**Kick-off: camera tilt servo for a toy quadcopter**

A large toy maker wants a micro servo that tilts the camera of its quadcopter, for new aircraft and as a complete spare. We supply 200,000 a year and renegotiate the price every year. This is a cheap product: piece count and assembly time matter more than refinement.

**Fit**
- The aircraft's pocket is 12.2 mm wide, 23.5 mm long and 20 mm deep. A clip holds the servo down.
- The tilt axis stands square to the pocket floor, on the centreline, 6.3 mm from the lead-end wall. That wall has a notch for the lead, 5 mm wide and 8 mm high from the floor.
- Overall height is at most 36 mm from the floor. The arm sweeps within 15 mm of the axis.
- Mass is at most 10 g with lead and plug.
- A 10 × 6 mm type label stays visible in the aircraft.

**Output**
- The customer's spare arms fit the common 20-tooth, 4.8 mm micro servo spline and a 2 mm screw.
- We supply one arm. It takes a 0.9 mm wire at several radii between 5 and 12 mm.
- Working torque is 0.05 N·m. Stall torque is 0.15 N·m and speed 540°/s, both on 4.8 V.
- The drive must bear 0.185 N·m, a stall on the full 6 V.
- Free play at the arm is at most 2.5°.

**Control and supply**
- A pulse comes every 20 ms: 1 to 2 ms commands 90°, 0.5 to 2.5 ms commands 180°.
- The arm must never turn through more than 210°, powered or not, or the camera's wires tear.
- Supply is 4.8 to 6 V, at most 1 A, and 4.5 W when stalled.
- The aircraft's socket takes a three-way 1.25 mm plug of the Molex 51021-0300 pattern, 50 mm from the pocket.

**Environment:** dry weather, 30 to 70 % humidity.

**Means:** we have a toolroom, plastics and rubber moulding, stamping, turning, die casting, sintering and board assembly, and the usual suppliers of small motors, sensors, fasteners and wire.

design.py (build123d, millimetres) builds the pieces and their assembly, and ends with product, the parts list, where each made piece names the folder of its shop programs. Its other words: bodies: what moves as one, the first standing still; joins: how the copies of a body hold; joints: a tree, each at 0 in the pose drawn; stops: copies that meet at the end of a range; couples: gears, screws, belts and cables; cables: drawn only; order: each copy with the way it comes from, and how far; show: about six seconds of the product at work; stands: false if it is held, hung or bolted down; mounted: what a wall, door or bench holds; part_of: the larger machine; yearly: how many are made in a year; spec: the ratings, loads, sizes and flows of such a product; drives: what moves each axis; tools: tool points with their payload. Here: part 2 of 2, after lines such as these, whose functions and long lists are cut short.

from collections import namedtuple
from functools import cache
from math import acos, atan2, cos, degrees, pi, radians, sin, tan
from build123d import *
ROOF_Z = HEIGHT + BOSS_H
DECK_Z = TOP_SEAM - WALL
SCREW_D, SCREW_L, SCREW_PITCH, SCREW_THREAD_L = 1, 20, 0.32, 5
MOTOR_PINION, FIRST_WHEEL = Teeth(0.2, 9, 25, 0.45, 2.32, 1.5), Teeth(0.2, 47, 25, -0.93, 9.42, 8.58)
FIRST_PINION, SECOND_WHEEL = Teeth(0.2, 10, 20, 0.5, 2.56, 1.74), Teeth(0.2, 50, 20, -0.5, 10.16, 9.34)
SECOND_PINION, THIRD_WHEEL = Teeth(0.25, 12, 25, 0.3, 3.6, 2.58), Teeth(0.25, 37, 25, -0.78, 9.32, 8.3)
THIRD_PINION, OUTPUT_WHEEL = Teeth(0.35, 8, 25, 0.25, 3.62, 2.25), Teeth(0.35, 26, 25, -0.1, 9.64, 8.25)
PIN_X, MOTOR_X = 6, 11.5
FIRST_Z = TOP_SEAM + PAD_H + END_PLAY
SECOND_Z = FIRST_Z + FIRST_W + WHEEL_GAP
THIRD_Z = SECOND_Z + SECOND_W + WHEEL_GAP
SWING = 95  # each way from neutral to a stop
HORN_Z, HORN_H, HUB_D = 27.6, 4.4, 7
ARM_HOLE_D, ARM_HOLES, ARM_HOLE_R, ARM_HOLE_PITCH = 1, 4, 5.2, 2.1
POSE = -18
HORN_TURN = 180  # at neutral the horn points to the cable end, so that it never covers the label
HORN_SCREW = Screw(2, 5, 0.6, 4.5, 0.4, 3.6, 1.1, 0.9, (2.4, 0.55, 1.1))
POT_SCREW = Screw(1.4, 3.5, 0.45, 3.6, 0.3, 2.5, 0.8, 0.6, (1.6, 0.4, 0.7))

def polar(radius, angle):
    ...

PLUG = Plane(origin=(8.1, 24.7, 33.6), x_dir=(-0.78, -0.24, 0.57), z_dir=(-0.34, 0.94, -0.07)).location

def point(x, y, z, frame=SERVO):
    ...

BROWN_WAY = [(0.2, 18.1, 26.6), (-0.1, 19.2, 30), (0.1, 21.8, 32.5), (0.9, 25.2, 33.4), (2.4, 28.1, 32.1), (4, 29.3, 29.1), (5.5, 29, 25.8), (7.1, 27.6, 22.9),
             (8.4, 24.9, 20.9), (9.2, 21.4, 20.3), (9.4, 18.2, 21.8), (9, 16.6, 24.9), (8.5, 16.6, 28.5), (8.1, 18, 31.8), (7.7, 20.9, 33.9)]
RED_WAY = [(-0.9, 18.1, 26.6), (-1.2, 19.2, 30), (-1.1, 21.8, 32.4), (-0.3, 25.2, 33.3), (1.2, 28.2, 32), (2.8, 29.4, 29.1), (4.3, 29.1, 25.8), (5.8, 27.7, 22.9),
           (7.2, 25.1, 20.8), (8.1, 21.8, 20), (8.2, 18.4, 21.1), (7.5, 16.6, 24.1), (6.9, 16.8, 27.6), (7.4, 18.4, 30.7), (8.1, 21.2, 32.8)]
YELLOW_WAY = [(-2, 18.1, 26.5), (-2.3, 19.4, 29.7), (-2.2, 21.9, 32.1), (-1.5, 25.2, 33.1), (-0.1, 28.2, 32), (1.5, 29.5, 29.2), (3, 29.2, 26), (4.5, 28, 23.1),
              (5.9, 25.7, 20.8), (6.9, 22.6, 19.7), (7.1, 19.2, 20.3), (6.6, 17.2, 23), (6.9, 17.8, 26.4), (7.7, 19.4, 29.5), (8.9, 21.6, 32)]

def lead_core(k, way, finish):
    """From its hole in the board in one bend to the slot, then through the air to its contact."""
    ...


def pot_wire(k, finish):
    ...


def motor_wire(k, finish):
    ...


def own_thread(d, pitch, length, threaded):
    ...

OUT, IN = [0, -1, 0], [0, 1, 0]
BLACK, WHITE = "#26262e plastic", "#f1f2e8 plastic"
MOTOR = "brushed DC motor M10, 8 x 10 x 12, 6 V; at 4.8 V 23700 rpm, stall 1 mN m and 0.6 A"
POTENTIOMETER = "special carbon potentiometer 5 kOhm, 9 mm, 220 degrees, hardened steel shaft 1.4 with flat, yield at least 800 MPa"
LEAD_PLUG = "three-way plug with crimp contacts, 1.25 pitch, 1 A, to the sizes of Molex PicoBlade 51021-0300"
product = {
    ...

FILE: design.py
    "pieces": {
        # The walls are 0.6 to 0.85 round the screws, the motor and the wheels, and ABS needs 0.9: the shells are black nylon
        "Middle case": {"folder": "middle_case", "material": "PA6", "finish": BLACK},
        "Gear cover": {"folder": "gear_cover", "material": "PA6", "finish": BLACK},
        "Bottom cover": {"folder": "bottom_cover", "material": "PA6", "finish": BLACK},
        # Acetal runs on nylon in every mesh but the motor's, which bears 1.3 N at stall; all are greased
        "Motor pinion": {"folder": "motor_pinion", "material": "PA6", "finish": WHITE},
        "First gear": {"folder": "first_gear", "material": "PA6", "finish": WHITE},
        "Second gear": {"folder": "second_gear", "material": "acetal (POM)", "finish": WHITE},
        "Third gear": {"folder": "third_gear", "material": "PA6-GF30", "finish": WHITE},
        "Output gear": {"folder": "output_gear", "material": "acetal (POM)", "finish": WHITE},
        "Horn": {"folder": "horn", "material": "acetal (POM)", "finish": WHITE},
        "Control board": {"folder": "control_board", "material": "FR4", "finish": "green plastic"},
        "Gear pin": {"bought": "hardened and ground dowel pin 1 x 14", "material": "bearing steel 100Cr6", "finish": "steel", "grams": 0.09},
        "Case screw": {"bought": "micro pan head screw for plastics 1 x 20, cross recess", "material": "steel", "finish": "blackened steel", "grams": 0.13,
                       "threads": own_thread(SCREW_D, SCREW_PITCH, SCREW_L, SCREW_THREAD_L)},
        "Horn screw": {"bought": "washer head screw for plastics 2 x 5, cross recess", "material": "steel", "finish": "nickel", "grams": 0.2,
                       "threads": own_thread(HORN_SCREW.d, HORN_SCREW.pitch, HORN_SCREW.length, HORN_SCREW.length)},
        "Potentiometer screw": {"bought": "washer head screw for plastics 1.4 x 3.5, cross recess", "material": "steel", "finish": "nickel", "grams": 0.08,
                                "threads": own_thread(POT_SCREW.d, POT_SCREW.pitch, POT_SCREW.length, POT_SCREW.length)},
        "Motor can": {"bought": MOTOR, "material": "steel", "finish": "zinc steel", "grams": 1.9},
        "Motor end cap": {"bought": MOTOR, "material": "PA6", "finish": WHITE, "grams": 0.2},
        "Motor rotor": {"bought": MOTOR, "material": "steel", "finish": "copper", "grams": 1.1},
        "Potentiometer body": {"bought": POTENTIOMETER, "material": "bakelite", "finish": "black plastic", "grams": 0.4},
        "Potentiometer shaft": {"bought": POTENTIOMETER, "material": "steel", "finish": "steel", "grams": 0.3},
        "Insulating tape": {"bought": "polyester insulating tape 0.06", "material": "PET", "finish": "yellow plastic"},
        "Plug housing": {"bought": LEAD_PLUG, "material": "PA6", "finish": "#e6e3d3 plastic", "grams": 0.04},
        "Plug contact": {"bought": LEAD_PLUG, "material": "phosphor bronze", "finish": "tin", "grams": 0.015},
    },
    "bodies": {
        "case": ["Middle case-1"],
        "output": ["Output gear-1", "Potentiometer shaft-1", "Horn-1", "Horn screw-1"],
        "third gear": ["Third gear-1"],
        "second gear": ["Second gear-1"],
        "first gear": ["First gear-1"],
        "rotor": ["Motor rotor-1", "Motor pinion-1"],
    },
    "joins": [
        ["Motor pinion-1", "Motor rotor-1", "press"],
        ["Gear pin-1", "Middle case-1", "press"],
        ["Potentiometer body-1", "Middle case-1", "press"],
        ["Motor can-1", "Middle case-1", "glue"],
        ["Output gear-1", "Potentiometer shaft-1", "press"],  # by the two crush ribs only
        ["Horn-1", "Output gear-1", "press"],
        ["Insulating tape-1", "Control board-1", "glue"],
    ],
    "joints": [
        # The stops lie 190 degrees apart; the controller uses the middle 180
        {"name": "output", "type": "hinge", "on": "case", "moves": "output", "at": point(0, 0, ROOF_Z), "axis": OUT, "range": [-SWING - POSE, SWING - POSE]},
        {"name": "third gear", "type": "hinge", "on": "case", "moves": "third gear", "at": point(PIN_X, 0, THIRD_Z), "axis": OUT},
        {"name": "second gear", "type": "hinge", "on": "case", "moves": "second gear", "at": point(0, 0, SECOND_Z), "axis": OUT},
        {"name": "first gear", "type": "hinge", "on": "case", "moves": "first gear", "at": point(PIN_X, 0, FIRST_Z), "axis": OUT},
        {"name": "rotor", "type": "hinge", "on": "case", "moves": "rotor", "at": point(MOTOR_X, 0, DECK_Z), "axis": OUT},
    ],
    "stops": [{"joint": "output", "at": side * SWING - POSE, "between": ["Output gear-1", "Gear cover-1"]} for side in (-1, 1)],
    "couples": [
        {"follows": "third gear", "drive": "output", "ratio": -OUTPUT_WHEEL.count / THIRD_PINION.count, "between": ["Third gear-1", "Output gear-1"]},
        {"follows": "second gear", "drive": "third gear", "ratio": -THIRD_WHEEL.count / SECOND_PINION.count, "between": ["Second gear-1", "Third gear-1"]},
        {"follows": "first gear", "drive": "second gear", "ratio": -SECOND_WHEEL.count / FIRST_PINION.count, "between": ["First gear-1", "Second gear-1"]},
        {"follows": "rotor", "drive": "first gear", "ratio": -FIRST_WHEEL.count / MOTOR_PINION.count, "between": ["Motor pinion-1", "First gear-1"]},
    ],
    # On 4.8 V: 0.94 mN m at stall behind the bridge x 261.7 x 0.61 for four meshes; 23,700 rpm / 261.7
    "drives": [{"joint": "output", "by": ["Motor can-1", "Motor rotor-1"], "rated": 0.05, "peak": 0.15, "speed": 540, "brake": False}],
    # The payload is what the rated torque lifts at the outer hole; the camera itself weighs far less
    "tools": [{"on": "Horn-1", "at": point(*polar(ARM_HOLE_R + (ARM_HOLES - 1) * ARM_HOLE_PITCH, POSE + HORN_TURN), HORN_Z + HORN_H), "payload_kg": 0.4}],
    # VM: 4.8 to 6 V from the aircraft by the plug's red and brown cores (1 A); 0.1 A running, 0.6 A stalled, 0.8 A at most on reversing.
    # VDD: VM less the diode D1, 4.2 to 5.4 V, 3 mA, for the controller U1 and the potentiometer.
    # Command: a pulse every 20 ms, by the yellow core through R1 to U1's RA4: 1 to 2 ms for 90 degrees, 0.5 to 2.5 ms for all 180.
    # U1 is flashed on the panel, before the wires go on. It closes the loop, holds the motor to 4.8 V, brakes before it reverses,
    # falls back to the rated torque after half a second of stall, and lets go without pulses.
    # Motor: bridge Q1 to Q4 (1 A), each gate on its own pin of U1 with a dead time, the high sides through Q5 and Q6; by the red and black wires under the board.
    # Potentiometer: red to VDD, black to ground, the white wiper wire to U1's AN2. There is no holding brake or stop button.
    # Plus on the motor's red wire turns the wiper toward the potentiometer's red wire.
    "cables": [
        lead_core(0, BROWN_WAY, "#6b4f4d plastic"), lead_core(1, RED_WAY, "#d0504a plastic"), lead_core(2, YELLOW_WAY, "#eab547 plastic"),
        pot_wire(0, "red plastic"), pot_wire(1, "white plastic"), pot_wire(2, "black plastic"),
        motor_wire(0, "red plastic"), motor_wire(1, "black plastic"),
    ],
    "order": [
        {"put": ["Middle case-1"]},
        {"group": "motor", "steps": [{"put": ["Motor can-1", "Motor end cap-1", "Motor rotor-1"]}, {"put": ["Motor pinion-1"], "from": OUT, "travel": 5}]},
        {"put": ["@motor"], "from": IN, "travel": 18},
        {"put": ["Potentiometer body-1", "Potentiometer shaft-1"], "from": IN, "travel": 24},
        {"put": ["Potentiometer screw-1"], "from": IN, "travel": 14},
        {"put": ["Gear pin-1"], "from": OUT, "travel": 14},
        {"put": ["First gear-1"], "from": OUT, "travel": 12},
        {"put": ["Second gear-1"], "from": OUT, "travel": 12},
        {"put": ["Third gear-1"], "from": OUT, "travel": 10},
        {"put": ["Output gear-1"], "from": OUT, "travel": 10},
        {"put": ["Gear cover-1"], "from": OUT, "travel": 18},
        {"group": "board", "steps": [{"put": ["Control board-1"]}, {"put": ["Insulating tape-1"], "from": OUT, "travel": 3}]},
        {"put": ["@board"], "from": IN, "travel": 6},
        {"put": ["Bottom cover-1"], "from": IN, "travel": 8},
        {"put": [f"Case screw-{k}" for k in (1, 2, 3, 4)], "from": IN, "travel": 22},
        {"put": ["Horn-1"], "from": OUT, "travel": 6},
        {"put": ["Horn screw-1"], "from": OUT, "travel": 8},
        {"put": ["Plug housing-1", "Plug contact-1", "Plug contact-2", "Plug contact-3"], "from": list(Plane(PLUG).z_dir), "travel": 6},
    ],
    "show": [
        {"move": {"output": -POSE}, "seconds": 0.6},
        {"move": {"output": 90 - POSE}, "seconds": 1.4},
        {"move": {"output": -90 - POSE}, "seconds": 2.4},
        {"move": {"output": 45 - POSE}, "seconds": 1.2},
        {"move": {"output": 0}, "seconds": 0.8},
    ],
    "spec": {
        "grams": 9, "volts": 6, "watts": 4.5,
        "work": [{"drive": "rotor", "by": "motor", "out": "output", "travel": 2 * SWING, "newtons": 50, "rated": 1}],
        "loads": [{"joint": "output", "newton_metres": 0.185}],
    },
}
